# Soft pneumatic finger gripper for rental robot arms

**Who needs it**
- A rental firm hires out small robot arms for packing biscuits, fruit, soap and bottled cosmetics.
- Each hire brings different items. Hirers crash the gripper, tear fingers and return it dirty.

**What it must do**
- Hold single dry items, 20 to 100 mm across, round or irregular, without marking them.
- Carry 300 g, with the gripper pointing down, while the arm accelerates at up to 1 g.
- Last one million grips at up to 30 a minute.
- Let a hirer replace a torn finger on site, without tools.
- Touch food only with food-safe surfaces, and wipe clean.
- A version for larger items will follow. It should share as many parts as it can.

**What it must fit**
- Wrist: ISO 9409-1-50-4-M6, with a 63 mm flange.
- Our valve box: one line for the fingers, from -0.5 to +1.0 bar, with relief at 1.2 bar; one suction line to -0.5 bar. Both use 4 mm tube. There is no electrical supply at the wrist.
- Our suction cups, with a G1/8 stud, on the tool axis.

**Limits**
- Mass: 220 g at most.
- Wrist face to fingertips: 140 mm at most.
- Width with the fingers vented: inside a 100 mm circle, hoses aside.

**Volume and cost**
- 200 grippers a year.
- Build cost: 200 euros at most, bought parts included.
- The maker is a small automation workshop. It has 8,000 euros for all tooling and two fitters, who also do other work.

**Design reasoning**

## What a 300 g item asks of each finger

Lifting 300 g at 1 g takes 0.3 × 2 × 9.81 = 5.9 N of friction. I assume a friction of 0.6 for silicone on dry goods.

| Fingers | Force on each | Smallest gap between 20 mm wide faces | Verdict |
|---|---|---|---|
| Two | 4.9 N | closes fully | Round items roll out sideways |
| Three | 3.3 N | 2 × 10 / tan 60° = 12 mm | Chosen |
| Four | 2.5 N | 2 × 10 / tan 45° = 20 mm | No squeeze left on a 20 mm item |

Three fingers also centre a round item.

## Where the fingers hang

Vented, the gripping faces stand 21.5 mm from the tool axis, so a 43 mm item just fits. Smaller items are reached by pressure and larger ones by opening under vacuum first. Roots further out would make opening easier, but the fingers would spend more of their pressure on bending before they touched a 20 mm item.

For a 100 mm item the last grip ridge must move out by 50 - 21.5 = 28.5 mm. It lies 56.6 mm below the clamp, so an even curl of about 64° does it. I allow for 70°.

I weigh two ways of carrying the fingers:

- **A wide disc with sockets facing down.** It would have to be about 85 mm across to seat them, and the larger version would need a new disc.
- **A compact hub with three elbows.** The hub is 50 mm across and 35 mm tall. Its sockets look outward and 30° down, and each elbow turns the last 60°. A wider version needs new elbows only.

I take the elbows. The tilted sockets leave the hub's top rim free for the air ports and its underside free for the suction cup.

## A finger that is its own actuator

The finger is a silicone bellows, 67 mm long below its collar. Six folds on the back unfold under pressure, while the thick gripping wall hardly stretches, so the finger curls inward. Silicone of 60 Shore A comes in food grades and springs back when vented.

At the first fold the chamber's section is about 237 mm². At 1 bar that gives 24 N, acting some 8 mm behind the middle of the gripping wall: 0.19 Nm at most. Pressing 3.3 N at the last ridge, 49 mm further down, needs 0.16 Nm. The margin is small, and stretching the walls uses part of it. I estimate 3.5 N on a 43 mm item and 3.0 N on the smallest; both must be tested.

The walls are 0.9 mm at the folds and 1.4 mm at the necks between them. The gripping wall is 2.4 mm in its grooves and 4.9 mm on its ridges; the last of the seven lies on the solid tip.

Vacuum brings another problem: a neck can snap flat onto the gripping wall and pinch off the air. A pad inside each of the five free necks reaches halfway to that wall. It hangs clear under pressure and props the neck under vacuum, and air passes on both sides of it.

## Holding silicone on plastic

Air at 1.2 bar on the 314 mm² inside the clamp pulls the finger off with 38 N at most. Glue would tie the silicone to its plug for good, and a screwed clip would leave corners that hold dirt.

I use a solid steel band over a barbed spigot. The sleeve is moulded 2.1 mm thick and has 1.7 mm of room at the barb, a squeeze of 19%, so it is its own gasket. Above the band it thickens to 2.7 mm and sits in a pocket of the collar. To pass the 1.7 mm gap, that end would have to be squeezed by 37%; whether it withstands the 38 N, also after long use, has to be tested.

## A joint that hirers can open

The same bayonet joins finger to elbow and elbow to hub: push, turn 60°, click. Its two lugs are 6.5 and 4.5 mm wide, so it enters one way only. An O-ring on the nose seals radially with 20% squeeze and carries no load.

- **Tilt.** I estimate at most 5.6 N on the widest items, where the opened finger's own spring-back adds to the air. At no more than 90 mm below the hub joint that is 0.50 Nm, and I design for 0.65 Nm to cover the finger's share of the item's acceleration. With 16 mm from the wide lug to the far edge of the face, the lug carries 40 N on 5.0 × 2.1 mm, or 4 MPa. The wide lug stands on the side that gripping tries to open.
- **Twist.** The whole payload swung sideways on one finger gives 2.9 N × 80 mm = 0.23 Nm at the hub. I estimate that the sprung ball there lets go at 0.55 Nm.
- **Snag.** A sideways snag of about 7 N at a fingertip reaches those 0.55 Nm, and on its click alone the elbow would turn out and drop with the item. Only the fingers have to come off by hand, so an M3 set screw in the hub's side stands behind each elbow's wide lug, in the slot by which the lug came in. It meets the lug 6.3 mm from the joint's axis, so this snag loads it with 87 N, or 1.4 MPa round its 5 × 4 mm insert. The rim of its end bears on the edge of the nylon lug, and a trial must show how far it dents that. Its hole is one more place to clean.

At the collar a screw or latch would hold harder, but it would need a tool or one more small part.

## Getting past the wrist screws

The wrist's screws lie on a 50 mm circle, right under the rim of a 50 mm hub, where no straight driver reaches them. So a separate plate goes on the wrist first. The hub follows on a pilot and a peg, and three M3 screws go up through recesses between the elbows.

Two wrist screws are used, at 90° and 270°. At the other two positions their holes would run into those of the peg and a hub screw. Steel sleeves take the clamp: 5 Nm on an M6 gives about 4 kN, under which acetal would creep.

## Materials chosen for the mass and the tooling money

An elbow holds about 11 cm³. In aluminium the three would weigh some 56 g more than in nylon and break the 220 g limit. Injection moulds for curved channels and undercut sockets would use up the tooling money, so the hub, elbows and root plugs are sintered and the finger gets the only mould.

| Piece | Material | Process | What the process asks |
|---|---|---|---|
| Hub, elbows, root plugs | PA12 | Laser-sintered; bayonets milled | 4 mm channels, so that powder blows out |
| Robot plate | Acetal | Turned, then drilled | Round steps, through holes |
| Bands | Stainless 304 | Laser-cut from 3 mm plate, milled, tumbled | Flat ends |
| Fingers | Silicone | Moulded round a finned core | Seam along the flanks, clear of the folds |

Screws, sleeves, inserts, dowel, O-rings, spring plungers, fittings, tube and cable tie are bought.

## Air lines

Two M5 push-in fittings sit side by side under the plate. One feeds a 7 mm chamber where the three socket axes meet, and from there every finger. The other line passes that chamber and runs down to the G1/8 thread. The fittings seal on headed brass inserts bonded into the hub. A cable tie holds both tubes together. There are no wires.

## Assembly and service

1. Push each finger onto its plug, then the wetted band over the finger from the tip up to the collar.
2. Fit sleeves, thread inserts, port inserts, fittings and plungers to the hub, and a plunger to each elbow.
3. Press sleeves, dowel and thread inserts into the plate. Screw it to the wrist, then the hub to the plate.
4. Put a greased O-ring on the nose of each root plug and elbow, then lock fingers into elbows and elbows into the hub. Turn in each elbow's set screw until it meets the lug.
5. Push in the tubes and tie them.

A torn finger comes off with its plug by a 60° turn. The workshop can fit new silicone to the plug later.

## Check against the brief

| Target | Verdict |
|---|---|
| Items of 20 to 100 mm, unmarked | To be tested; the faces close to 12 mm or less, and 100 mm needs 64° of the 70° allowed |
| 300 g at 1 g | Missed by my estimate on the smallest items, which need a friction of 0.65 against the 0.6 assumed; at 43 mm 0.56 is enough, which is to be tested. The bellows must get deeper folds, so that each finger presses at least 3.3 N there too; how deep has to be worked out, and it may ask for a larger band and collar |
| One million grips, 30 a minute | To be tested; I estimate up to 46% stretch in the walls |
| Finger change without tools | To be tested; no tool is needed, but I estimate 0.35 Nm to turn the smooth 7 mm collar by hand |
| Food-safe contact, wipes clean | Not shown yet; food-grade silicone and 304 steel are chosen for fingers and bands, but their makers' declarations are needed; a tall item can also touch the nylon, whose food grade is still to be shown. Cleaning to be tested |
| Parts shared with the larger version | To be shown; by this layout only the elbows change, but the larger version is not drawn yet |
| Wrist, tubes, G1/8 cup | Met: 63 mm plate with a 31.4 mm pilot for the 31.5 mm recess, two M6 screws and a 6 mm dowel on the 50 mm circle; fittings for 4 mm tube; G1/8 thread, 8 mm deep, on the tool axis |
| Finger line, -0.5 to 1.0 bar; suction line, -0.5 bar | To be tested for leaks and for the necks under vacuum |
| 220 g | Met, about 190 g |
| 140 mm long | Met, 126 mm |
| 100 mm circle | Met, 85 mm |
| 200 euros, 8,000 euros of tooling | Not costed; sintered pieces, one finger mould and a shared bayonet serve it, but pieces, bought parts and tooling must be priced before release |
| 200 a year, by two fitters with other work | Not shown; milling and assembly of one gripper have to be timed |

Two weak spots remain. Wet or greasy items must be lighter or held from below. The collars have no positive lock, since the fingers have to come off by hand: they keep their click, which must be tested against a sideways snag of about 7 N at a fingertip with the finger swung open. The model that follows doesn't have the deeper folds yet, and it can't be released without them.

design.py (build123d, millimetres) builds the pieces and their assembly, and ends with product, the parts list, where each made piece names the folder of its shop programs. Its other words: bodies: what moves as one, the first standing still; joins: how the copies of a body hold; joints: a tree, each at 0 in the pose drawn; cables: drawn only; order: each copy with the way it comes from, and how far; show: about six seconds of the product at work; stands: false if it is held, hung or bolted down; mounted: what a wall, door or bench holds; tube: a soft hose that may be pinched shut; flexes: a piece that bends as the hinge; hosted: borne by the machine named in part_of; part_of: the larger machine; in_place: wound, tied or threaded where it sits; limbs: a latch, tab or flap that bends as part of its piece; carries: the load of its use; yearly: how many are made in a year; spec: the ratings, loads, sizes and flows of such a product; drives: what moves each axis; tools: tool points with their payload.

FILE: design.py
"""Three-finger soft pneumatic gripper: a robot plate, a hub, and three elbows and silicone fingers on sealed bayonets."""
import functools
import math

from build123d import *


FINGER_ANGLES = (0, 120, 240)
LEAD_IN, SINTER_PLAY = 0.4, 0.3

# Robot plate; its upper face mates with ISO 9409-1-50-4-M6
PLATE_D, PLATE_T, PLATE_EDGE = 63, 4, 0.4
WRIST_CIRCLE, WRIST_ANGLES = 50, (90, 270)
WRIST_SLEEVE_D, WRIST_SLEEVE_BORE = 8.5, 6.4  # a steel sleeve takes each screw's clamp past the acetal
WRIST_PILOT_D, WRIST_PILOT_H = 31.4, 3  # for the wrist's 31.5 H7 recess
WRIST_DOWEL_D, WRIST_DOWEL_L, WRIST_DOWEL_ANGLE, WRIST_DOWEL_HOLE_D = 6, 8, 135, 5.95
WRIST_SCREW_D, WRIST_SCREW_L, WRIST_HEAD_D, WRIST_HEAD_H, WRIST_KEY = 6, 10, 10, 4, 4

# The plate goes on the wrist first. The hub follows on a pilot and a peg, and is screwed to it from below through its oval recesses
HUB_CIRCLE, HUB_SCREW_ANGLES = 42, (60, 180, 300)
HUB_SCREW_D, HUB_SCREW_L, HUB_HEAD_D, HUB_HEAD_H, HUB_KEY, HUB_HEAD_ROOM_D = 3, 12, 5.5, 3, 2.5, 6.2
HUB_SLEEVE_D, HUB_SLEEVE_BORE, HUB_SLEEVE_L = 5, 3.4, 8.5
HUB_PILOT_D, HUB_PILOT_H, RECESS_DEPTH = 20, 2, 2.5
INSERT_HOLE_D, PEG_H, PEG_ANGLE = 5, 3, 0  # the peg's hole is drilled like those of the inserts

# Hub; depths run down from its top
HUB_D, HUB_FOOT_D, HUB_H, HUB_KNEE, HUB_KNEE_R, HUB_EDGE_R = 50, 32, 35, 16.5, 22, 1
SCALLOP_D, SCALLOP_DEPTH = 12, 10
OVAL_D, OVAL_CIRCLE, OVAL_TOP, OVAL_END_R = 8, 43, 13.5, 3
PORT_ANGLES, PORT_DROP, PORT_FACE, PORT_SPOT_D = (-17, 17), 6, 24.6, 8.8  # to the fingers, to the suction cup
PORT_D, PORT_INSERT_D, PORT_INSERT_L, PORT_HEAD_D, PORT_HEAD_T = 5, 7.1, 5.8, 8.5, 1  # M5 in a headed insert, on which the fitting seals
PORT_BOND, PORT_DEPTH = 0.1, 6.5  # epoxy fills the insert's knurl and the gap round it, and shuts that way to the air
CHANNEL_D, CHANNEL_BEND_R, PLENUM_D = 4, 4, 7
FEED_TURN, BYPASS_TURN = 10, 12.5  # the radii at which the two ducts turn down
BYPASS_RADIUS, BYPASS_ANGLE, BYPASS_L = 7.5, 60, 7
CUP_PORT_D, CUP_CORE_D, CUP_PITCH, CUP_PORT_DEPTH = 9.73, 8.8, 0.907, 8  # G1/8 (ISO 228) for the optional suction cup, tapped in its core hole

# Elbow: a D section, fanned round its inner crease, and a little fuller at the shoulder
D_WIDTH, D_DEPTH, D_CORNER = 22, 21, 1.2
CREASE_RADIUS, CREASE_DROP, CREASE_R = 21.5, 38.5, 0.5
BEND, UPPER_LEG, LOWER_LEG, SHOULDER = 60, 9.5, 9.5, 0.9

# Bayonet, the same at hub and elbow. Its milled faces seat on each other and two lugs hold them together; the O-ring on the plug's nose
# only seals, and a sprung ball is the catch. Heights run from the face into the socket
MOUTH_D, BORE_D, BAYONET_PLAY, NOSE_H, SOCKET_DEPTH, ENTRY = 11, 9.4, 0.1, 10, 10.5, 0.6
LUGS = ((155, 6.5), (335, 4.5))  # place and width; being unequal, they enter one way round only
LUG_R, LUG_TOP, LUG_PLAY, LEDGE, TRACK_TOP = 7.6, 5, 0.4, 2.5, 5.5
LUG_GRIP, LUG_RAMP, LUG_RAMP_ANGLE = 0.03, 0.4, 15  # a ramp leads each lug onto its ledge, where it is tight by LUG_GRIP
LOCK_TURN, RUN_OUT, RUN_OUT_D, RUN_OUT_H = 60, 10, 9, 1  # the slot cutter that finishes each ledge runs out under the stop
RING_BORE, RING_CORD, GLAND_D, GLAND_FOOT, GLAND_W = 6, 2, 6.2, 6.3, 2.7  # squeezed 20%, and the gland 73% full
RING_LEAD, RING_LEAD_ANGLE = 0.5, 30
PLUNGER_D, PLUNGER_L, PLUNGER_HOLE_D, PLUNGER_WALL = 5, 6, 4.9, 0.5
BALL_D, BALL_STROKE, BALL_PROUD = 4, 1.4, 1.2
CATCH_RADIUS, CATCH_ANGLE = 9.5, 227
# At the hub a set screw stands behind each wide lug, in its empty entry slot; its insert's outer end is placed from the socket
LOCK_AT, LOCK_REACH, LOCK_SCREW_L, LOCK_PROUD, LOCK_KEY = (-3.2, 13, 4.5), 7.4, 8, 0.8, 1.5
ELBOW_DIMPLE, ROOT_DIMPLE = 60, 120  # the cones in which the ball rests: steep where the hand has the elbow's lever, flatter on the smooth collar

# Root plug and band; depths run down from the underside of the plug's collar, and insets in from the D outline
COLLAR_H = 7
BAND_H, BAND_INSET, BAND_ROUND = 3, 0.05, 2
BAND_LAND = 1.6  # the band's rounded taper starts below a straight land
BAND_BORE, BORE_CORNER, BAND_EDGE = 1.3, 2.5, 0.3
POCKET_DEPTH, SLEEVE_H = 4, 3  # the finger's sleeve runs on through the band into a pocket in the collar, which leaves room for what the band displaces
WAIST, BARB = 4, 3
SPIGOT = ((-POCKET_DEPTH, WAIST), (1, WAIST), (1.4, BARB), (2.2, BARB), (BAND_H, WAIST))  # depth and inset of its waist, barb and lead
ROOT_SQUEEZE = 0.2  # between band and barb the sleeve is moulded thicker than its room, inside and outside: 19% squeeze
LIP_INSET, LIP_H, LIP_R = 0.6, 1.3, 1  # a silicone lip covers the band's lower edge, and the first fold swells against it

# Finger; x runs from the crests of the grip ridges to the back
FINGER_W, FINGER_L, PITCH, FIRST_FOLD = 20, 67, 8.3, 10.4
CRESTS = (20.6, 20.4, 19.9, 18.9, 17.4, 15.6)
VALLEYS = (15.1, 14.9, 14.5, 13.7, 12.6, 11.2)
CREST_R, VALLEY_R = 2.4, 1.3
FLANK_START, ARCH_SHARE = 3.6, 0.52  # where the flat flanks begin, and how much of the depth behind that is arched
ROOT_CREST, ROOT_CREST_DROP, ROOT_CREST_R, ROOT_FACE = 19.3, 2.5, 2, 1.2
BLADE_FACE, BLADE_BACK, BLADE_START, BLADE_BLEND_R, BLADE_EDGE_R, TIP_R = 2.3, 7.3, 60.5, 6, 1, 1.8
RIDGES, FIRST_RIDGE, RIDGE_L, RIDGE_W, RIDGE_FLANK, RIDGE_R = 7, 9.8, 3.6, 16.5, 0.8, 0.5
GROOVE_DEPTH, GROOVE_R = 2.5, 1.5
PARTING, FLASH = 4.5, 0.3  # the mould's seam runs down each flank, along the thick face wall and clear of the folds
WALL, NECK_EXTRA, FLOOR, FLOOR_CORNER = 0.9, 0.5, 4.9, 1.5  # the bellows' wall, thicker round each neck, and where the chamber begins
PAD_W, PAD_T, PAD_SHARE, PAD_R = 5.5, 4, 0.5, 1  # a pad inside each free neck reaches halfway to the face wall, and props the neck under vacuum

# Push-in fitting, M5 for 4 mm tube
FITTING_D, FITTING_L, FITTING_EDGE, FITTING_SEAL_D, FITTING_SEAL_T = 8, 9.4, 0.3, 7.8, 0.7
RELEASE_D, RELEASE_T, RELEASE_GAP, RELEASE_SLEEVE_D = 9.2, 1.8, 1.2, 5.8
FITTING_THREAD_L, FITTING_KEY, RELEASE_SLEEVE_L, COLLET_D, COLLET_L = 4, 2.5, 3, 6.6, 0.8
TUBE_D = 4
TUBE_BORE, TUBE_SEAT, TUBE_BITE = 2.5, 1.5, 0.08

# The tubes bow out from their fittings and meet in a cable tie, with heights from the hub's top
TIE_AT, TIE_W, TIE_T, TIE_HEAD = (140, 0, -3), 2.5, 1, (4.4, 4.4, 3.2)
FINGER_TUBE_WAY = ((75, -16, -6), (105, -10, -6.5), (TIE_AT[0], -TUBE_D / 2, TIE_AT[2]), (162, -5, 1))
CUP_TUBE_WAY = ((75, 16, -4.5), (105, 10, -3), (TIE_AT[0], TUBE_D / 2, TIE_AT[2]), (160, 5, -3.5))

# Bending, in degrees, inward positive: the tip swings from 70 outward to 45 inward, and the three tips meet at GRIP.
# A finger curls evenly; its upper three folds are taken as one bend under the band, and its lower three as one at the neck above them
ROOT_RANGE, TIP_RANGE, TIP_NECK = (-42, 15), (-28, 30), 3
RELEASE, RELAXED, GRIP = (ROOT_RANGE[0], TIP_RANGE[0]), (0, 0), (4, 25)
WORKING_BAR, VACUUM_BAR, GRIP_NEWTONS, BEND_SPEED, PAYLOAD_KG = 1, 0.5, 3.5, 580, 0.3

# Places worked out from the sizes
ROOT_Z = FINGER_L
CREASE_Z = ROOT_Z + COLLAR_H + LOWER_LEG
HUB_TOP = CREASE_Z + CREASE_DROP
D_CENTRE = D_DEPTH / 2
NECK_D, NOSE_D = MOUTH_D - BAYONET_PLAY, BORE_D - BAYONET_PLAY
LUG_FOOT, TRACK_R = LEDGE - LUG_GRIP, LUG_R + LUG_PLAY
RING_LEAD_H = RING_LEAD / math.tan(math.radians(RING_LEAD_ANGLE))
PLATE_HOLES = {"wrist sleeves": (WRIST_SLEEVE_D, WRIST_CIRCLE, WRIST_ANGLES), "wrist dowel": (WRIST_DOWEL_HOLE_D, WRIST_CIRCLE, (WRIST_DOWEL_ANGLE,)),
               "inserts and the hub peg": (INSERT_HOLE_D, HUB_CIRCLE, (PEG_ANGLE, *HUB_SCREW_ANGLES))}
CATCH = Rot(0, 0, CATCH_ANGLE) * Pos(CATCH_RADIUS, 0)
FITTING_MOUTH = FITTING_SEAL_T + FITTING_L
FOLD_Z = [-FIRST_FOLD - k * PITCH for k in range(len(CRESTS))]
NECK_Z = [z + PITCH / 2 for z in FOLD_Z]
RIDGE_Z = [-FIRST_RIDGE - k * PITCH for k in range(RIDGES)]
ROOT_TORQUE = round(GRIP_NEWTONS * (-RIDGE_Z[-1] - BAND_H) / 1000, 2)
ROOT_BEND = Pos(GROOVE_DEPTH, 0, -BAND_H)
TIP_BEND = Pos((GROOVE_DEPTH + VALLEYS[TIP_NECK]) / 2, 0, NECK_Z[TIP_NECK])
LOWER_JOINT = Pos(D_CENTRE, 0, -LOWER_LEG)  # in the elbow, whose origin is the middle of its crease
UPPER_JOINT = Rot(0, -BEND, 0) * Pos(D_CENTRE, 0, UPPER_LEG)
SOCKETS = [Rot(0, 0, a) * Pos(CREASE_RADIUS, 0, -CREASE_DROP) * UPPER_JOINT for a in FINGER_ANGLES]  # in the hub
LOCKS = [socket * Pos(LOCK_AT) * Rot(-90, 0, 0) for socket in SOCKETS]
PORTS = [Rot(0, 0, a) * Pos(PORT_FACE, 0, -PORT_DROP) * Rot(0, 90, 0) for a in PORT_ANGLES]
TOP = Pos(0, 0, HUB_TOP)
ELBOWS = [Rot(0, 0, a) * Pos(CREASE_RADIUS, 0, CREASE_Z) for a in FINGER_ANGLES]
ROOTS = [Rot(0, 0, a) * Pos(CREASE_RADIUS, 0, ROOT_Z) for a in FINGER_ANGLES]
ROOT_JOINT = Pos(D_CENTRE, 0, COLLAR_H)  # in the root plug
BAYONETS = [*(TOP * socket for socket in SOCKETS), *(place * LOWER_JOINT for place in ELBOWS)]
UP = (Align.CENTER, Align.CENTER, Align.MIN)
DOWN = (Align.CENTER, Align.CENTER, Align.MAX)


def polar(radius, angle, z=0):
    return Vector(radius * math.cos(math.radians(angle)), radius * math.sin(math.radians(angle)), z)


def d_section(inset=0, corner=D_CORNER, depth=D_DEPTH):
    """The outline of elbow, collar and band: its flat side on x = inset, its round back toward +x."""
    half, shoulder = D_WIDTH / 2 - inset, depth - D_WIDTH / 2
    with BuildSketch(mode=Mode.PRIVATE) as section:
        with BuildLine():
            Polyline((shoulder, half), (inset, half), (inset, -half), (shoulder, -half))
            ThreePointArc((shoulder, -half), (shoulder + half, 0), (shoulder, half))
        make_face()
        fillet(section.vertices().group_by(Axis.X)[0], corner)
    return section.sketch.face()


def d_stack(rows, corner=D_CORNER):
    """A solid through D sections, given as (depth, inset)."""
    with BuildPart(mode=Mode.PRIVATE) as stack:
        loft([Pos(0, 0, -depth) * d_section(inset, corner) for depth, inset in rows], ruled=True)
    return stack.part


def duct(*points):
    """An air channel through the points, with round bends."""
    with BuildPart(mode=Mode.PRIVATE) as channel:
        with BuildLine() as way:
            FilletPolyline(*points, radius=CHANNEL_BEND_R)
        with BuildSketch(Plane(points[0], z_dir=points[1] - points[0])):
            Circle(CHANNEL_D / 2)
        sweep(path=way.wire())
    return channel.part


def blind_hole(diameter, depth):
    """A flat-bottomed hole down from z = 0, with a lead-in."""
    with BuildPart(mode=Mode.PRIVATE) as hole:
        Cylinder(diameter / 2, depth, align=DOWN)
        Cone(diameter / 2, diameter / 2 + LEAD_IN, LEAD_IN, align=DOWN)
    return hole.part


def lug_form(place, across, around):
    """A lug or its slot: one section drawn out along its radius, trimmed by another that is turned about the axis."""
    with BuildPart(mode=Mode.PRIVATE) as form:
        with BuildSketch(Plane.YZ.rotated((0, 0, place))):
            Polygon(*across, align=None)
        extrude(amount=D_CENTRE)
        with BuildSketch(Plane.XZ.rotated((0, 0, place - 90))):
            Polygon(*around, align=None)
        revolve(axis=Axis.Z, revolution_arc=180, mode=Mode.INTERSECT)
    return form.part


@functools.cache
def bayonet_plug():
    """A neck that centres it, two lugs with a ramp under their leading side, and a nose with the O-ring's gland."""
    neck, nose, gland, gland_top = NECK_D / 2, NOSE_D / 2, GLAND_D / 2, GLAND_FOOT + GLAND_W
    ramp, eased = LUG_RAMP / math.tan(math.radians(LUG_RAMP_ANGLE)), LUG_TOP - ENTRY
    with BuildPart(mode=Mode.PRIVATE) as plug:
        with BuildSketch(Plane.XZ):
            Polygon((0, 0), (neck, 0), (neck, LUG_FOOT), (nose, LUG_FOOT + neck - nose), (nose, GLAND_FOOT), (gland, GLAND_FOOT), (gland, gland_top),
                    (nose, gland_top), (nose, NOSE_H - LEAD_IN), (nose - LEAD_IN, NOSE_H), (0, NOSE_H), align=None)
        revolve(axis=Axis.Z)
        for place, width in LUGS:
            half = width / 2
            add(lug_form(place, [(-half, LUG_FOOT), (half - ramp, LUG_FOOT), (half, LUG_FOOT + LUG_RAMP), (half, eased), (half - ENTRY, LUG_TOP), (ENTRY - half, LUG_TOP), (-half, eased)],
                         [(0, 0), (LUG_R, 0), (LUG_R, eased), (LUG_R - 2 * ENTRY, LUG_TOP + ENTRY), (0, LUG_TOP + ENTRY)]))
    return plug.part


@functools.cache
def bayonet_socket():
    """The room for the plug: its mouth and sealing bore, two entry slots, their tracks up to a stop just past the click, and the plunger's hole."""
    mouth, bore = MOUTH_D / 2, BORE_D / 2
    with BuildPart(mode=Mode.PRIVATE) as socket:
        with BuildSketch(Plane.XZ):
            Polygon((0, 0), (mouth + ENTRY, 0), (mouth, ENTRY), (mouth, TRACK_TOP), (bore + RING_LEAD, TRACK_TOP), (bore, TRACK_TOP + RING_LEAD_H),
                    (bore, SOCKET_DEPTH), (0, SOCKET_DEPTH), align=None)
        revolve(axis=Axis.Z)
        rim = [(0, 0), (TRACK_R + ENTRY, 0), (TRACK_R, ENTRY), (TRACK_R, SOCKET_DEPTH), (0, SOCKET_DEPTH)]
        for place, width in LUGS:
            half, stop = width / 2 + LUG_PLAY, width / 2 + SINTER_PLAY
            add(lug_form(place - LOCK_TURN, [(-half - ENTRY, 0), (half + ENTRY, 0), (half, ENTRY), (half, TRACK_TOP), (-half, TRACK_TOP), (-half, ENTRY)], rim))
            with BuildSketch(Plane.XZ.rotated((0, 0, place - LOCK_TURN))):
                with Locations((0, LEDGE)):
                    Rectangle(TRACK_R, TRACK_TOP - LEDGE, align=Align.MIN)
            revolve(axis=Axis.Z, revolution_arc=LOCK_TURN)
            add(lug_form(place, [(0, LEDGE), (stop, LEDGE), (stop, TRACK_TOP), (0, TRACK_TOP)], rim))
            with Locations(Rot(0, 0, place + RUN_OUT) * Pos(TRACK_R - RUN_OUT_D / 2, 0, LEDGE)):
                Cylinder(RUN_OUT_D / 2, RUN_OUT_H, arc_size=180, align=(Align.CENTER, Align.MIN, Align.MIN))
        with Locations(CATCH * Rot(180, 0, 0)):
            add(blind_hole(PLUNGER_HOLE_D, PLUNGER_L))
    return socket.part


def dimple_depth(cone):
    """How deep a cone of that angle goes, if the plunger's ball just rests in it."""
    return BALL_PROUD - BALL_D / 2 + BALL_D / 2 / math.sin(math.radians(cone / 2))


def dimple(cone):
    depth = dimple_depth(cone)
    with BuildPart(mode=Mode.PRIVATE) as seat:
        with Locations(CATCH):
            Cone(0, depth * math.tan(math.radians(cone / 2)), depth, align=DOWN)
    return seat.part


def make_robot_plate():
    with BuildPart() as plate:
        Cylinder(PLATE_D / 2, PLATE_T, align=UP)
        with Locations((0, 0, PLATE_T)):
            Cylinder(WRIST_PILOT_D / 2, WRIST_PILOT_H, align=UP)
        Cylinder(HUB_PILOT_D / 2, RECESS_DEPTH, align=UP, mode=Mode.SUBTRACT)
        hub_side, _, wrist_side, pilot_end = plate.edges().filter_by(GeomType.CIRCLE).group_by(Axis.Z)
        chamfer([*hub_side, wrist_side.sort_by(SortBy.RADIUS)[-1], *pilot_end], PLATE_EDGE)
        for diameter, circle, angles in PLATE_HOLES.values():
            with Locations(*[polar(circle / 2, a, PLATE_T) for a in angles]):
                CounterSinkHole(diameter / 2, diameter / 2 + PLATE_EDGE, counter_sink_angle=90)
    return plate.part


def make_hub():
    socket = SOCKETS[0].position
    plenum = Vector(0, 0, socket.Z + socket.X / math.tan(math.radians(BEND)))  # where the three sockets' axes meet
    with BuildPart() as hub:
        with BuildSketch(Plane.XZ) as section:
            Polygon((0, -HUB_H), (HUB_FOOT_D / 2, -HUB_H), (HUB_D / 2, -HUB_KNEE), (HUB_D / 2, 0), (0, 0), align=None)
            fillet(section.vertices().filter_by_position(Axis.Y, -HUB_KNEE, -HUB_KNEE), HUB_KNEE_R)
            fillet(section.vertices().group_by(Axis.Y)[0].sort_by(Axis.X)[-1], HUB_EDGE_R)
            chamfer(section.vertices().group_by(Axis.Y)[-1].sort_by(Axis.X)[-1], LEAD_IN)
        revolve(axis=Axis.Z)

        # the pilot centres the hub on the plate, and the peg clocks it
        Cylinder((HUB_PILOT_D - SINTER_PLAY) / 2, HUB_PILOT_H, align=UP)
        with Locations(polar(HUB_CIRCLE / 2, PEG_ANGLE)):
            Cylinder((INSERT_HOLE_D - SINTER_PLAY) / 2, PEG_H, align=UP)
        chamfer(hub.edges().filter_by_position(Axis.Z, HUB_PILOT_H, PEG_H).filter_by(GeomType.CIRCLE), LEAD_IN)

        # a flat seat for each elbow, with its socket and its channel from the plenum
        for place in SOCKETS:
            extrude(place * Pos(-D_CENTRE, 0) * d_section(), PLUNGER_L)
            split(bisect_by=Plane(place), keep=Keep.TOP)
        with Locations(*SOCKETS):
            add(bayonet_socket(), mode=Mode.SUBTRACT)
            Cylinder(CHANNEL_D / 2, (plenum - socket).length - CHANNEL_D / 2, align=UP, mode=Mode.SUBTRACT)
        with Locations(plenum):
            Sphere(PLENUM_D / 2, rotation=(0, 0, BYPASS_ANGLE), mode=Mode.SUBTRACT)

        # a hole from the side into each wide lug's entry slot, for the lock screw and its insert
        with Locations(*LOCKS):
            Cylinder(HUB_SLEEVE_BORE / 2, LOCK_REACH, align=DOWN, mode=Mode.SUBTRACT)
            with Locations((0, 0, -PLATE_T)):
                Cylinder(INSERT_HOLE_D / 2, HUB_D / 2, align=UP, mode=Mode.SUBTRACT)

        # scallops over the heads of the wrist screws, and the oval recesses between the elbows, from which the hub screws go up
        with Locations(*[polar(WRIST_CIRCLE / 2, a) for a in WRIST_ANGLES]):
            Cylinder(SCALLOP_D / 2, SCALLOP_DEPTH, align=DOWN, mode=Mode.SUBTRACT)
        with BuildPart(mode=Mode.PRIVATE) as oval:
            Cylinder(OVAL_D / 2, HUB_H, align=DOWN)
            fillet(oval.edges().sort_by(Axis.Z)[-1], OVAL_END_R)
        with Locations(*[Rot(0, 0, a) * Pos(OVAL_CIRCLE / 2, 0, -OVAL_TOP) for a in HUB_SCREW_ANGLES]):
            add(oval.part, mode=Mode.SUBTRACT)
        with Locations(*[polar(HUB_CIRCLE / 2, a) for a in HUB_SCREW_ANGLES]):
            add(blind_hole(HUB_SLEEVE_D, HUB_SLEEVE_L), mode=Mode.SUBTRACT)
            with Locations((0, 0, -HUB_SLEEVE_L)):
                Cylinder(HUB_HEAD_ROOM_D / 2, HUB_H, align=DOWN, mode=Mode.SUBTRACT)

        # one port feeds the plenum; the other passes it between two sockets, down to the suction cup's thread
        with Locations(*PORTS):
            Cylinder(PORT_INSERT_D / 2 + PORT_BOND, PORT_DEPTH, align=DOWN, mode=Mode.SUBTRACT)
            with Locations((0, 0, -PORT_HEAD_T)):
                Cylinder(PORT_SPOT_D / 2, HUB_D / 2, align=UP, mode=Mode.SUBTRACT)
        add(duct(PORTS[0].position, polar(FEED_TURN, PORT_ANGLES[0], -PORT_DROP), plenum), mode=Mode.SUBTRACT)
        add(duct(PORTS[1].position, polar(BYPASS_TURN, PORT_ANGLES[1], -PORT_DROP), polar(BYPASS_RADIUS, BYPASS_ANGLE, plenum.Z),
                 polar(BYPASS_RADIUS, BYPASS_ANGLE, plenum.Z - BYPASS_L), Vector(0, 0, CUP_PORT_DEPTH - HUB_H - CHANNEL_D / 2)), mode=Mode.SUBTRACT)
        with Locations(Pos(0, 0, -HUB_H) * Rot(180, 0, 0)):
            add(blind_hole(CUP_CORE_D, CUP_PORT_DEPTH), mode=Mode.SUBTRACT)
    return hub.part


def make_elbow():
    slope = math.tan(math.radians(BEND / 2))
    mitre, pivot = Vector(D_CENTRE, 0, D_CENTRE * slope), Pos(-CREASE_R, 0, -CREASE_R * slope)
    fan = [pivot * Rot(0, -BEND * k / 8, 0) * Pos(CREASE_R, 0) * d_section(depth=D_DEPTH + SHOULDER * math.sin(math.pi * k / 8) ** 2) for k in range(9)]
    with BuildPart() as elbow:
        loft(fan)
        extrude(fan[0], CREASE_R * slope - LOWER_LEG)
        extrude(fan[-1], UPPER_LEG - CREASE_R * slope)
        add(UPPER_JOINT * bayonet_plug())
        add(UPPER_JOINT * dimple(ELBOW_DIMPLE), mode=Mode.SUBTRACT)
        add(LOWER_JOINT * bayonet_socket(), mode=Mode.SUBTRACT)
        add(duct(LOWER_JOINT.position, mitre, (UPPER_JOINT * Pos(0, 0, SOCKET_DEPTH)).position), mode=Mode.SUBTRACT)
    return elbow.part


def make_root_plug():
    """The finger's rigid end: the bayonet above its collar, and below it a barbed spigot in a pocket for the finger's sleeve."""
    with BuildPart() as plug:
        extrude(d_section(), COLLAR_H)
        add(d_stack([(-POCKET_DEPTH, BAND_BORE), (-LEAD_IN, BAND_BORE), (0, BAND_BORE - LEAD_IN)], BORE_CORNER), mode=Mode.SUBTRACT)
        add(d_stack(SPIGOT))
        with Locations(ROOT_JOINT):
            add(bayonet_plug())
            add(dimple(ROOT_DIMPLE), mode=Mode.SUBTRACT)
            Hole(CHANNEL_D / 2)
    return plug.part


def make_band():
    """A solid ring, pushed on from the fingertip up to the collar. It squeezes the sleeve on the barb, which the sleeve's thick end then cannot pass."""
    with BuildPart() as band:
        land = extrude(d_section(BAND_INSET), -BAND_LAND)
        rim = land.faces().sort_by(Axis.Z)[0].outer_wire()
        drop = BAND_H - BAND_LAND
        taper = BAND_ROUND - math.sqrt(BAND_ROUND ** 2 - drop ** 2)
        extrude(d_section(BAND_INSET + taper, D_CORNER - taper), -BAND_H)
        with BuildSketch(Plane.XZ):
            with BuildLine():
                edge = RadiusArc((BAND_INSET, -BAND_LAND), (BAND_INSET + taper, -BAND_H), -BAND_ROUND)
                Polyline(edge @ 1, (BAND_INSET + taper, -BAND_LAND), edge @ 0)
            make_face()
        sweep(path=rim)
        extrude(d_section(BAND_BORE, BORE_CORNER), -BAND_H, mode=Mode.SUBTRACT)
        chamfer([edge for end in band.faces().filter_by(Plane.XY) for edge in end.inner_wires().edges()], BAND_EDGE)
    return band.part


def folds(wall=0, neck_extra=0):
    """The circles (x, z, r) round which the finger's back runs, or its chamber one wall further in: valleys have r < 0, crests r > 0."""
    return [turn for valley, neck_z, crest, fold_z in zip(VALLEYS, NECK_Z, CRESTS, FOLD_Z)
            for turn in ((valley + VALLEY_R - neck_extra, neck_z, -VALLEY_R - wall), (crest - CREST_R, fold_z, CREST_R - wall))]


def finger_section(z, face, face_half, flank, half, back, wall=0, power=1):
    """A flat face, two round corners, two flat flanks and an arched back: an ellipse, or squarer with a power under 1."""
    shoulder = back + wall - ARCH_SHARE * (back + wall - FLANK_START)
    crown = [(shoulder + (back - shoulder) * math.cos(t) ** power, math.copysign(half * abs(math.sin(t)) ** power, t), z)
             for t in (k * math.pi / 8 for k in range(-3, 4))]
    rise = Vector(crown[0][0] - shoulder, 0, 0)
    arch = Edge.make_spline([(shoulder, -half, z), *crown, (shoulder, half, z)], [rise, -rise], parameters=list(range(9)), scale=False)
    corners = [Edge.make_bezier((face, s * face_half, z), (face + (flank - face) / 3, s * half, z), (flank, s * half, z)) for s in (-1, 1)]
    flanks = [Edge.make_line((flank, s * half, z), (shoulder, s * half, z)) for s in (-1, 1)]
    return Wire([Edge.make_line((face, face_half, z), (face, -face_half, z)), corners[0], flanks[0], arch, flanks[1], corners[1]])


def bellows(turns, first, last, section):
    """A body lofted round each of the circles and straight between them. section(x, z) is its outline at a point of the back;
    first and last are the angles of the back's normal at the two ends."""
    leans = [math.atan2(z1 - z0, x1 - x0) + math.acos((r0 - r1) / math.hypot(x1 - x0, z1 - z0)) for (x0, z0, r0), (x1, z1, r1) in zip(turns, turns[1:])]
    leans = [math.radians(first), *leans, math.radians(last)]
    arcs = [[section(x + r * math.cos(t), z + r * math.sin(t)) for t in (a + (b - a) * k / 6 for k in range(7))]
            for (x, z, r), a, b in zip(turns, leans, leans[1:])]
    slopes = [[upper[-1], lower[0]] for upper, lower in zip(arcs, arcs[1:])]
    walls = [face for stretch in arcs + slopes for face in Shell.make_loft(stretch, ruled=len(stretch) == 2).faces()]
    return Solid(Shell([Face(arcs[0][0]), *walls, Face(arcs[-1][-1])]))


@functools.cache
def finger_skin():
    """The finger before it is hollowed: bellows back, blade, ridged face, and the lip and sleeve of its root."""
    root = (ROOT_CREST - ROOT_CREST_R, -ROOT_CREST_DROP, ROOT_CREST_R)
    blade = [(BLADE_BACK + BLADE_BLEND_R, -BLADE_START, -BLADE_BLEND_R), (BLADE_BACK - TIP_R, TIP_R - FINGER_L, TIP_R)]
    crest, foot = RIDGE_L / 2, RIDGE_L / 2 + RIDGE_FLANK
    ridges = [corner for z in RIDGE_Z for corner in ((GROOVE_DEPTH, z + foot), (0, z + crest), (0, z - crest), (GROOVE_DEPTH, z - foot))]

    def section(back, z):
        narrow = BLADE_BACK - back if z < TIP_R - FINGER_L else 0
        return finger_section(z, -RIDGE_R, RIDGE_W / 2 - narrow, FLANK_START, FINGER_W / 2 - narrow, back, power=min(1, 2 * (back - BLADE_FACE) / FINGER_W))

    with BuildPart(mode=Mode.PRIVATE) as skin:
        add(bellows([root, *folds(), *blade], -10, -75, section))
        with BuildSketch(Plane.XZ) as side:
            Polygon((D_DEPTH, -BAND_H), (ROOT_FACE, -BAND_H), (ROOT_FACE, -BAND_H - LIP_R), (GROOVE_DEPTH, -BAND_H - LIP_H - GROOVE_R / 2), *ridges[:-1],
                    (BLADE_FACE, RIDGE_Z[-1] - foot), (BLADE_FACE, -FINGER_L), (D_DEPTH, -FINGER_L), align=None)
            for x, radius in ((GROOVE_DEPTH, GROOVE_R), (BLADE_FACE, BLADE_EDGE_R), (0, RIDGE_R)):
                fillet(side.vertices().filter_by_position(Axis.X, x - 0.001, x + 0.001), radius)
        extrude(amount=FINGER_W, both=True, mode=Mode.INTERSECT)

        # the mould's seam, the lip, and the sleeve: a lead-in, a slip fit in the collar's pocket, and a fuller seat for the band
        with Locations((PARTING, 0, -BAND_H)):
            Box(FLASH, FINGER_W + FLASH, FINGER_L - BAND_H - TIP_R - FLASH, align=DOWN)
        lip = extrude(Pos(0, 0, -BAND_H) * d_section(LIP_INSET), -LIP_H, mode=Mode.PRIVATE)
        add(lip.fillet(LIP_R, lip.edges().group_by(Axis.Z)[0]))
        sleeve = BAND_BORE - ROOT_SQUEEZE
        add(d_stack([(-SLEEVE_H, BAND_BORE + LEAD_IN), (LEAD_IN - SLEEVE_H, BAND_BORE), (0, BAND_BORE), (LEAD_IN, sleeve), (BAND_H, sleeve)], BORE_CORNER + ROOT_SQUEEZE))
    return skin.part


def neck_pad(valley, neck_z):
    """It hangs free under pressure. Under vacuum it lands on the face wall, so that the neck stays arched and the air passes on both sides"""
    crown = valley - WALL - NECK_EXTRA
    tip = crown - PAD_SHARE * (crown - FLOOR)
    with BuildPart(mode=Mode.PRIVATE) as pad:
        with BuildSketch(Plane.YZ.offset(tip)):
            with Locations((0, neck_z)):
                SlotOverall(PAD_W, PAD_T)
        extrude(amount=valley + VALLEY_R - tip)
        fillet(pad.edges().group_by(Axis.X)[0], PAD_R)
    return pad.part


@functools.cache
def finger_room():
    """The air space: a chamber in each fold, joined along the face past the necks' pads, and a funnel to the stepped seat for the plug's spigot"""
    def section(back, z):
        wall = WALL + NECK_EXTRA * math.sin(math.pi * (z - FOLD_Z[0]) / PITCH) ** 2
        half = FINGER_W / 2 - wall
        return finger_section(z, FLOOR, half - FLOOR_CORNER, FLOOR + FLOOR_CORNER, half, back, wall)

    with BuildPart(mode=Mode.PRIVATE) as room:
        chamber = bellows(folds(WALL, NECK_EXTRA), -60, -70, section)
        seat = d_stack([*SPIGOT[:2], *((depth, inset + ROOT_SQUEEZE) for depth, inset in (SPIGOT[2], (BAND_H, BARB)))])
        add([chamber, seat])
        loft([seat.faces().sort_by(Axis.Z)[0], chamber.faces().sort_by(Axis.Z)[-1]], ruled=True)
        add([neck_pad(valley, neck_z) for valley, neck_z in zip(VALLEYS[1:], NECK_Z[1:])], mode=Mode.SUBTRACT)
        fillet(room.edges(Select.NEW), PAD_R)
    return room.part


def make_finger():
    with BuildPart() as finger:
        add(finger_skin())
        add(finger_room(), mode=Mode.SUBTRACT)
    return finger.part


def cap_screw(thread, length, head_d, head_h, key):
    with BuildPart() as screw:
        Cylinder(head_d / 2, head_h, align=UP)
        Cylinder(thread / 2, length, align=DOWN)
        chamfer([screw.edges().sort_by(Axis.Z)[k] for k in (0, -1)], thread / 10)
        with BuildSketch(Plane.XY.offset(head_h)):
            RegularPolygon(key / 2, 6, major_radius=False)
        extrude(amount=-0.75 * key, mode=Mode.SUBTRACT)
    return screw.part


def make_wrist_screw():
    """DIN 7984 low head cap screw."""
    return cap_screw(WRIST_SCREW_D, WRIST_SCREW_L, WRIST_HEAD_D, WRIST_HEAD_H, WRIST_KEY)


def make_hub_screw():
    """ISO 4762 cap screw."""
    return cap_screw(HUB_SCREW_D, HUB_SCREW_L, HUB_HEAD_D, HUB_HEAD_H, HUB_KEY)


def make_lock_screw():
    """ISO 4026 set screw."""
    with BuildPart() as screw:
        Cylinder(HUB_SCREW_D / 2, LOCK_SCREW_L, align=DOWN)
        chamfer(screw.edges().filter_by(GeomType.CIRCLE), LEAD_IN)
        with BuildSketch():
            RegularPolygon(LOCK_KEY / 2, 6, major_radius=False)
        extrude(amount=-LOCK_KEY, mode=Mode.SUBTRACT)
    return screw.part


def knurled_sleeve(hole, bore, length):
    # it is drawn at the size of its hole; the knurl stands 0.2 to 0.3 beyond that, in the plastic
    with BuildPart() as sleeve:
        Cylinder(hole / 2, length, align=DOWN)
        Hole(bore / 2)
    return sleeve.part


def make_wrist_sleeve():
    return knurled_sleeve(WRIST_SLEEVE_D, WRIST_SLEEVE_BORE, PLATE_T)


def make_hub_sleeve():
    return knurled_sleeve(HUB_SLEEVE_D, HUB_SLEEVE_BORE, HUB_SLEEVE_L)


def make_thread_insert():
    return knurled_sleeve(INSERT_HOLE_D, HUB_SCREW_D, PLATE_T)


def make_port_insert():
    with BuildPart() as insert:
        Cylinder(PORT_INSERT_D / 2, PORT_INSERT_L, align=DOWN)
        Cylinder(PORT_HEAD_D / 2, PORT_HEAD_T, align=DOWN)
        chamfer(insert.edges().sort_by(Axis.Z)[0], LEAD_IN)
        Hole(PORT_D / 2)
    return insert.part


def make_plunger():
    """The spring plunger's case; its spring lies behind the ball"""
    with BuildPart() as case:
        Cylinder(PLUNGER_D / 2, PLUNGER_L, align=UP)
        chamfer(case.edges().sort_by(Axis.Z)[-1], LEAD_IN)
        with Locations((0, 0, BALL_D / 2 - BALL_PROUD)):
            Sphere(BALL_D / 2, mode=Mode.SUBTRACT)
            Cylinder(BALL_D / 2, PLUNGER_L - PLUNGER_WALL + BALL_PROUD - BALL_D / 2, align=UP, mode=Mode.SUBTRACT)
    return case.part


def make_plunger_ball():
    with BuildPart() as ball:
        with Locations((0, 0, BALL_D / 2 - BALL_PROUD)):
            Sphere(BALL_D / 2)
    return ball.part


def make_wrist_dowel():
    # the half that sits in the plate has a straight knurl of 6.3, which is drawn plain
    with BuildPart() as pin:
        Cylinder(WRIST_DOWEL_D / 2, WRIST_DOWEL_L, align=UP)
        chamfer(pin.edges().filter_by(GeomType.CIRCLE), LEAD_IN)
    return pin.part


def make_o_ring():
    with BuildPart() as ring:
        Torus((RING_BORE + RING_CORD) / 2, RING_CORD / 2)
    return ring.part


def make_fitting():
    with BuildPart() as fitting:
        with Locations((0, 0, FITTING_SEAL_T)):
            Cylinder(FITTING_D / 2, FITTING_L, align=UP)
            chamfer(fitting.edges().filter_by(GeomType.CIRCLE), FITTING_EDGE)
            Cylinder(PORT_D / 2, FITTING_SEAL_T + FITTING_THREAD_L, align=DOWN)
        chamfer(fitting.edges().sort_by(Axis.Z)[0], LEAD_IN)
        with Locations((0, 0, FITTING_MOUTH)):
            CounterBoreHole((TUBE_D - TUBE_BITE) / 2, RELEASE_SLEEVE_D / 2, RELEASE_SLEEVE_L, FITTING_MOUTH - TUBE_SEAT)
        with Locations((0, 0, FITTING_MOUTH - RELEASE_SLEEVE_L + COLLET_L)):
            Cylinder(COLLET_D / 2, COLLET_L + RELEASE_GAP, align=DOWN, mode=Mode.SUBTRACT)
        with BuildSketch():
            RegularPolygon(FITTING_KEY / 2, 6, major_radius=False)
        extrude(amount=FITTING_MOUTH, both=True, mode=Mode.SUBTRACT)
    return fitting.part


def make_fitting_seal():
    with BuildPart() as seal:
        Cylinder(FITTING_SEAL_D / 2, FITTING_SEAL_T, align=UP)
        Hole(PORT_D / 2)
    return seal.part


def make_release_ring():
    with BuildPart() as ring:
        with Locations((0, 0, FITTING_MOUTH + RELEASE_GAP)):
            Cylinder(RELEASE_D / 2, RELEASE_T, align=UP)
            fillet(ring.edges().filter_by(GeomType.CIRCLE), RELEASE_T / 4)
            Cylinder(RELEASE_SLEEVE_D / 2, RELEASE_SLEEVE_L + RELEASE_GAP, align=DOWN)
        with Locations((0, 0, FITTING_MOUTH - RELEASE_SLEEVE_L)):
            Cylinder(COLLET_D / 2, COLLET_L, align=UP)
            Hole(TUBE_D / 2)
    return ring.part


def tube(port, way):
    """A tube from its seat in the fitting at that port, through the points of its way."""
    seat, free = port * Pos(0, 0, TUBE_SEAT), port * Pos(0, 0, FITTING_MOUTH + TUBE_D)
    with BuildPart() as hose:
        with BuildLine() as path:
            lead = Line(seat.position, free.position)
            Spline(free.position, *way, tangents=(lead % 1, Vector(way[-1]) - Vector(way[-2])))
        with BuildSketch(Plane(seat)):
            Circle(TUBE_D / 2)
            Circle(TUBE_BORE / 2, mode=Mode.SUBTRACT)
        sweep(path=path.wire())
    return hose.part


def make_finger_tube():
    return tube(PORTS[0], FINGER_TUBE_WAY)


def make_cup_tube():
    return tube(PORTS[1], CUP_TUBE_WAY)


def make_cable_tie():
    with BuildPart() as tie:
        with Locations((0, TUBE_D + TIE_T / 2, -TIE_T)):
            Box(*TIE_HEAD, align=(Align.CENTER, Align.MIN, Align.CENTER))
        fillet(tie.edges(), TIE_T / 2)
        with BuildSketch(Plane.YZ):
            SlotCenterToCenter(TUBE_D, TUBE_D + 2 * TIE_T)
            SlotCenterToCenter(TUBE_D, TUBE_D, mode=Mode.SUBTRACT)
        extrude(amount=TIE_W / 2, both=True)
    return tie.part


IVORY, STAINLESS, BLUE = "#ece6d0 plastic", "stainless steel", "#174ea6 plastic"
FITTING = "push-in fitting M5 for 4 mm tube, round body with hexagon socket, -0.95 to 10 bar"
TUBE = "polyurethane air tube 4 x 0.75, -0.95 to 10 bar"
PLUNGER = "stainless spring plunger 5 x 6, smooth case, ball 4, stroke 1.4, 12 to 22 N"
NUMBERS = (1, 2, 3)


def axis_of(place, length=1):
    return list(length * Plane(place).z_dir)


def bayonet_step(group, number):
    """Pushed home along the joint's axis, which presses the plunger's ball in, then turned clockwise until the ball clicks out."""
    joint = BAYONETS[number - 1]
    return {"put": [group], "from": axis_of(joint, -1), "travel": 15, "turn": {"at": list(joint.position), "axis": axis_of(joint), "angle": -LOCK_TURN},
            "aside": {f"Plunger ball-{number}": axis_of(joint, BALL_STROKE)}}


def plunger_step(number):
    return {"put": [f"Plunger-{number}", f"Plunger ball-{number}"], "from": axis_of(BAYONETS[number - 1], -1), "travel": 10}


def ring_step(number):
    return {"put": [f"O-ring-{number}"], "from": axis_of(BAYONETS[number - 1]), "travel": 10}


def bend_at(root, line):
    """A bending line across the finger."""
    return {"at": list((root * line).position), "axis": list(Plane(root).y_dir)}


def pose(angles, seconds):
    """All three fingers share one air line, and move alike."""
    return {"move": {f"finger {k}{part}": angle for k in NUMBERS for part, angle in zip(("", " tip"), angles)}, "seconds": seconds}


def tube_mouth(way):
    end, before = Vector(way[-1]), Vector(way[-2])
    return list(end - (end - before).normalized() + TOP.position)

if __name__ == "__main__":
    elbow, plug, band, finger, ring = make_elbow(), make_root_plug(), make_band(), make_finger(), make_o_ring()
    wrist_screw, wrist_sleeve, hub_screw, hub_sleeve = make_wrist_screw(), make_wrist_sleeve(), make_hub_screw(), make_hub_sleeve()
    insert, port_insert, plunger, ball = make_thread_insert(), make_port_insert(), make_plunger(), make_plunger_ball()
    fitting, seal, release, lock_screw = make_fitting(), make_fitting_seal(), make_release_ring(), make_lock_screw()
    assembly = Compound(children=[
        TOP * make_hub(),  # Hub-1
        TOP * make_robot_plate(),  # Robot plate-1
        *[TOP * Pos(polar(WRIST_CIRCLE / 2, a)) * Rot(180, 0, 0) * wrist_screw for a in WRIST_ANGLES],  # Wrist screw
        *[TOP * Pos(polar(WRIST_CIRCLE / 2, a, PLATE_T)) * wrist_sleeve for a in WRIST_ANGLES],  # Wrist sleeve
        TOP * Pos(polar(WRIST_CIRCLE / 2, WRIST_DOWEL_ANGLE)) * make_wrist_dowel(),  # Wrist dowel-1
        *[TOP * Pos(polar(HUB_CIRCLE / 2, a, -HUB_SLEEVE_L)) * Rot(180, 0, 0) * hub_screw for a in HUB_SCREW_ANGLES],  # Hub screw
        *[TOP * Pos(polar(HUB_CIRCLE / 2, a)) * hub_sleeve for a in HUB_SCREW_ANGLES],  # Hub sleeve
        *[TOP * place * insert for place in (*(Pos(polar(HUB_CIRCLE / 2, a, PLATE_T)) for a in HUB_SCREW_ANGLES), *LOCKS)],  # Thread insert
        *[TOP * lock * Pos(0, 0, LOCK_PROUD) * lock_screw for lock in LOCKS],  # Lock screw
        *[TOP * port * port_insert for port in PORTS],  # Port insert
        *[TOP * port * fitting for port in PORTS],  # Fitting
        *[TOP * port * seal for port in PORTS],  # Fitting seal
        *[TOP * port * release for port in PORTS],  # Release ring
        TOP * make_finger_tube(),  # Finger tube-1
        TOP * make_cup_tube(),  # Cup tube-1
        TOP * Pos(TIE_AT) * make_cable_tie(),  # Cable tie-1
        *[joint * Pos(0, 0, GLAND_FOOT + GLAND_W / 2) * ring for joint in BAYONETS],  # O-ring
        *[joint * CATCH * plunger for joint in BAYONETS],  # Plunger
        *[joint * CATCH * ball for joint in BAYONETS],  # Plunger ball
        *[place * elbow for place in ELBOWS],  # Elbow
        *[root * plug for root in ROOTS],  # Root plug
        *[root * band for root in ROOTS],  # Band
        *[root * finger for root in ROOTS],  # Finger
    ])

product = {
    "name": "Three-finger soft pneumatic gripper",
    "yearly": 200,
    "pieces": {
        "Hub": {"folder": "hub", "material": "PA12", "finish": IVORY},
        "Robot plate": {"folder": "robot_plate", "material": "acetal (POM)", "finish": "#ecebe4 plastic"},
        "Elbow": {"folder": "elbow", "material": "PA12", "finish": IVORY},
        "Root plug": {"folder": "root_plug", "material": "PA12", "finish": IVORY},
        "Band": {"folder": "band", "material": "stainless steel 304", "finish": STAINLESS},
        "Finger": {"folder": "finger", "material": "silicone", "finish": "clear"},  # 60 Shore A, food grade
        "Wrist screw": {"bought": "DIN 7984 M6x10 low head cap screw A2", "material": "stainless steel 304", "finish": STAINLESS, "grams": 4.3, "hosted": True,
                        "threads": [{"male": True, "d": WRIST_SCREW_D, "pitch": 1, "from": [0, 0, 0], "to": [0, 0, -WRIST_SCREW_L]}]},  # 5 N m: 4 kN, 170 MPa on its sleeve
        "Wrist sleeve": {"bought": "knurled compression limiter for M6, 6.4 x 8.5 x 4", "material": "stainless steel 304", "finish": STAINLESS, "grams": 0.8},
        "Wrist dowel": {"bought": "dowel pin 6 x 8, knurled on half its length", "material": "stainless steel 304", "finish": STAINLESS, "grams": 1.8},
        "Hub screw": {"bought": "ISO4762 M3x12", "material": "stainless steel 304", "finish": STAINLESS},  # A2, 0.6 N m: 1 kN, through its sleeve onto the insert
        "Hub sleeve": {"bought": "knurled compression limiter for M3, 3.4 x 5 x 8.5", "material": "stainless steel 304", "finish": STAINLESS, "grams": 0.7},
        "Lock screw": {"bought": "ISO 4026 M3x8 set screw A2 with locking patch", "material": "stainless steel 304", "finish": STAINLESS, "grams": 0.3,
                       "threads": [{"male": True, "d": HUB_SCREW_D, "pitch": 0.5, "from": [0, 0, 0], "to": [0, 0, -LOCK_SCREW_L]}]},
        "Thread insert": {"bought": "heat-set brass insert M3 x 4, knurled 5.5, for a hole of 5", "material": "brass", "finish": "brass", "grams": 0.45,
                          "threads": [{"male": False, "d": HUB_SCREW_D, "pitch": 0.5, "from": [0, 0, 0], "to": [0, 0, -PLATE_T]}]},
        "Port insert": {"bought": "headed threaded insert M5 x 5.8, knurled, nickel-plated brass", "material": "brass", "finish": "chrome", "grams": 1.1,
                        "threads": [{"male": False, "d": PORT_D, "pitch": 0.8, "from": [0, 0, 0], "to": [0, 0, -PORT_INSERT_L]}]},
        "O-ring": {"bought": "ORING 6x2", "material": "rubber NBR"},  # 70 Shore A; ring, lugs and ball are fitted with food grease
        "Plunger": {"bought": PLUNGER, "material": "stainless steel 304", "finish": STAINLESS, "grams": 0.45},
        "Plunger ball": {"bought": PLUNGER, "material": "stainless steel 420", "finish": STAINLESS, "grams": 0.26},
        "Fitting": {"bought": FITTING, "material": "brass", "finish": "chrome", "grams": 2.6,
                    "threads": [{"male": True, "d": PORT_D, "pitch": 0.8, "from": [0, 0, 0], "to": [0, 0, -FITTING_THREAD_L]}]},
        "Fitting seal": {"bought": FITTING, "material": "rubber NBR", "finish": "black rubber", "grams": 0.02},
        "Release ring": {"bought": FITTING, "material": "acetal (POM)", "finish": "#1670c0 plastic", "grams": 0.2},
        "Finger tube": {"bought": TUBE, "material": "TPU", "finish": BLUE, "grams": 1.3, "tube": TUBE_D},
        "Cup tube": {"bought": TUBE, "material": "TPU", "finish": BLUE, "grams": 1.3, "tube": TUBE_D},
        "Cable tie": {"bought": "cable tie 2.5 x 100, tail cut off", "material": "PA6", "finish": "#dcdcd4 plastic", "grams": 0.1},
    },
    "bodies": {"hub": ["Hub-1"], **{f"finger {k}": [f"Finger-{k}"] for k in NUMBERS}},
    "joins": [
        ["Wrist dowel-1", "Robot plate-1", "press"],
        # the knurled sleeves and inserts are pressed in hot
        *[[f"Wrist sleeve-{k}", "Robot plate-1", "press"] for k in (1, 2)],
        *[[f"Thread insert-{k}", "Robot plate-1", "press"] for k in NUMBERS],
        *[[f"Thread insert-{k + len(HUB_SCREW_ANGLES)}", "Hub-1", "press"] for k in NUMBERS],
        *[[f"Hub sleeve-{k}", "Hub-1", "press"] for k in NUMBERS],
        *[[f"Port insert-{k}", "Hub-1", "glue"] for k in (1, 2)],
        # each tube is held by the teeth of its fitting's collet
        ["Finger tube-1", "Fitting-1", "press"], ["Cup tube-1", "Fitting-2", "press"],
        ["Cable tie-1", "Finger tube-1", "tie"], ["Cable tie-1", "Cup tube-1", "tie"],
        # Bayonets: 0.65 N m of tilt, from the hardest grip and the payload at 1 g, puts 40 N on a lug, 4 MPa. With the drag of lugs and ring
        # the catch lets go at about 0.55 N m at the hub, where the payload at 1 g turns the elbow with 0.23, and at 0.35 N m at the collar
        *[[f"Plunger-{k}", "Hub-1", "press"] for k in NUMBERS],
        *[[f"Plunger-{k + len(SOCKETS)}", f"Elbow-{k}", "press"] for k in NUMBERS],
        *[[f"Band-{k}", f"Finger-{k}", "press"] for k in NUMBERS],
    ],
    "joints": [{"name": f"finger {k}", "type": "hinge", "on": "hub", "moves": f"finger {k}", "flexes": f"Finger-{k}", **bend_at(root, ROOT_BEND), "range": list(ROOT_RANGE)}
               for k, root in zip(NUMBERS, ROOTS)],
    "limbs": [{"name": f"finger {k} tip", "of": f"Finger-{k}", "box": [[-1, -D_WIDTH, -FINGER_L - 1], [D_DEPTH + 1, D_WIDTH, NECK_Z[TIP_NECK]]], **bend_at(root, TIP_BEND), "range": list(TIP_RANGE)}
              for k, root in zip(NUMBERS, ROOTS)],
    # Each finger is its own actuator and its own return spring. At 1 bar its folds swell, stretching the wall by 46% at most, and its last ridge
    # presses with 3.5 N on an object of 43 mm (3 N on 15 mm, 5.6 N on 115 mm). That lifts the payload at 1 g with a friction of 0.56, as on dry goods;
    # wet or greasy ones are lighter, or are held from below. Vacuum closes the folds on their propped necks, and the tips open to 120 mm at -0.3 bar and 150 at -0.5.
    "drives": [{"joint": f"finger {k}", "by": [f"Root plug-{k}", f"Finger-{k}"], "rated": ROOT_TORQUE, "peak": ROOT_TORQUE, "speed": BEND_SPEED} for k in NUMBERS],
    "tools": [{"on": f"Finger-{k}", "at": list((root * Pos(0, 0, RIDGE_Z[-1])).position), "payload_kg": round(PAYLOAD_KG / len(ROOTS), 2)} for k, root in zip(NUMBERS, ROOTS)],
    # Supply: the gripper has no wire, board or sensor. Valves, regulator and ejector stand in a box of their own (24 V, up to 7 bar in).
    #   Finger line, -0.5 to 1 bar, behind the box's relief valve of 1.2 bar: Finger tube, Fitting-1, the hub's plenum, and each elbow, root plug and finger.
    #   Suction line, to -0.5 bar: Cup tube, Fitting-2, past the plenum to the G1/8 thread under the hub.
    #   A stop acts in the box; vented, the fingers spring back straight.
    "cables": [],
    "order": [
        {"put": ["Robot plate-1"]},
        {"put": ["Wrist sleeve-1", "Wrist sleeve-2", "Wrist dowel-1", *(f"Thread insert-{k}" for k in NUMBERS)], "from": [0, 0, 1], "travel": 10},
        {"put": ["Wrist screw-1", "Wrist screw-2"], "from": [0, 0, -1], "travel": 15},  # the bare plate is screwed to the wrist
        {"group": "hub", "steps": [
            {"put": ["Hub-1"]},
            {"put": [f"Hub sleeve-{k}" for k in NUMBERS], "from": [0, 0, 1], "travel": 15},
            *[{"put": [f"Thread insert-{k + len(HUB_SCREW_ANGLES)}"], "from": axis_of(lock), "travel": 10} for k, lock in zip(NUMBERS, LOCKS)],
            *[{"put": [f"Port insert-{k}"], "from": axis_of(port), "travel": 10} for k, port in zip(NUMBERS, PORTS)],
            *[{"put": [f"Fitting-{k}", f"Fitting seal-{k}", f"Release ring-{k}"], "from": axis_of(port), "travel": 10} for k, port in zip(NUMBERS, PORTS)],
            *[plunger_step(k) for k in NUMBERS]]},
        {"put": ["@hub"], "from": [0, 0, -1], "travel": 15},
        {"put": [f"Hub screw-{k}" for k in NUMBERS], "from": [0, 0, -1], "travel": 40},
        *[step for k in NUMBERS for step in (
            {"group": f"finger {k}", "steps": [
                {"put": [f"Root plug-{k}"]},
                {"put": [f"Finger-{k}"], "from": [0, 0, -1], "travel": 10},
                {"put": [f"Band-{k}"], "from": [0, 0, -1], "travel": 75},
                ring_step(k + len(SOCKETS))]},
            {"group": f"elbow {k}", "steps": [
                {"put": [f"Elbow-{k}"]},
                plunger_step(k + len(SOCKETS)),
                ring_step(k),
                bayonet_step(f"@finger {k}", k + len(SOCKETS))]},
            bayonet_step(f"@elbow {k}", k),
            {"put": [f"Lock screw-{k}"], "from": axis_of(LOCKS[k - 1]), "travel": 15})],
        *[{"put": [name], "from": axis_of(port), "travel": 15} for name, port in zip(("Finger tube-1", "Cup tube-1"), PORTS)],
        {"put": ["Cable tie-1"], "in_place": "tied"},
    ],
    "show": [pose(RELEASE, 1.3), pose(GRIP, 1.4), pose(GRIP, 0.8), pose(RELEASE, 1.4), pose(RELAXED, 1.1)],
    "carries": [{"on": [f"Finger-{k}" for k in NUMBERS], "newtons": 10 * PAYLOAD_KG}],
    "spec": {
        "grams": 190,
        "mates": [["Robot plate-1", "PCD 50"], ["Hub-1", "G1/8"]],
        "loads": [{"in": f"Finger-{k}", "bar": WORKING_BAR} for k in NUMBERS],
        "flows": [*[{"of": "air", "bar": WORKING_BAR, "in": tube_mouth(FINGER_TUBE_WAY), "out": list((root * Pos(VALLEYS[-1] - WALL, 0, FOLD_Z[-1])).position), "bore": 2} for root in ROOTS],
                  {"of": "air", "bar": VACUUM_BAR, "in": [0, 0, HUB_TOP - HUB_H + 1], "out": tube_mouth(CUP_TUBE_WAY), "bore": 2}],
    },
    "stands": False,
    "mounted": ["Robot plate-1", "Wrist screw-1", "Wrist screw-2"],
    "part_of": "robot arm",
}
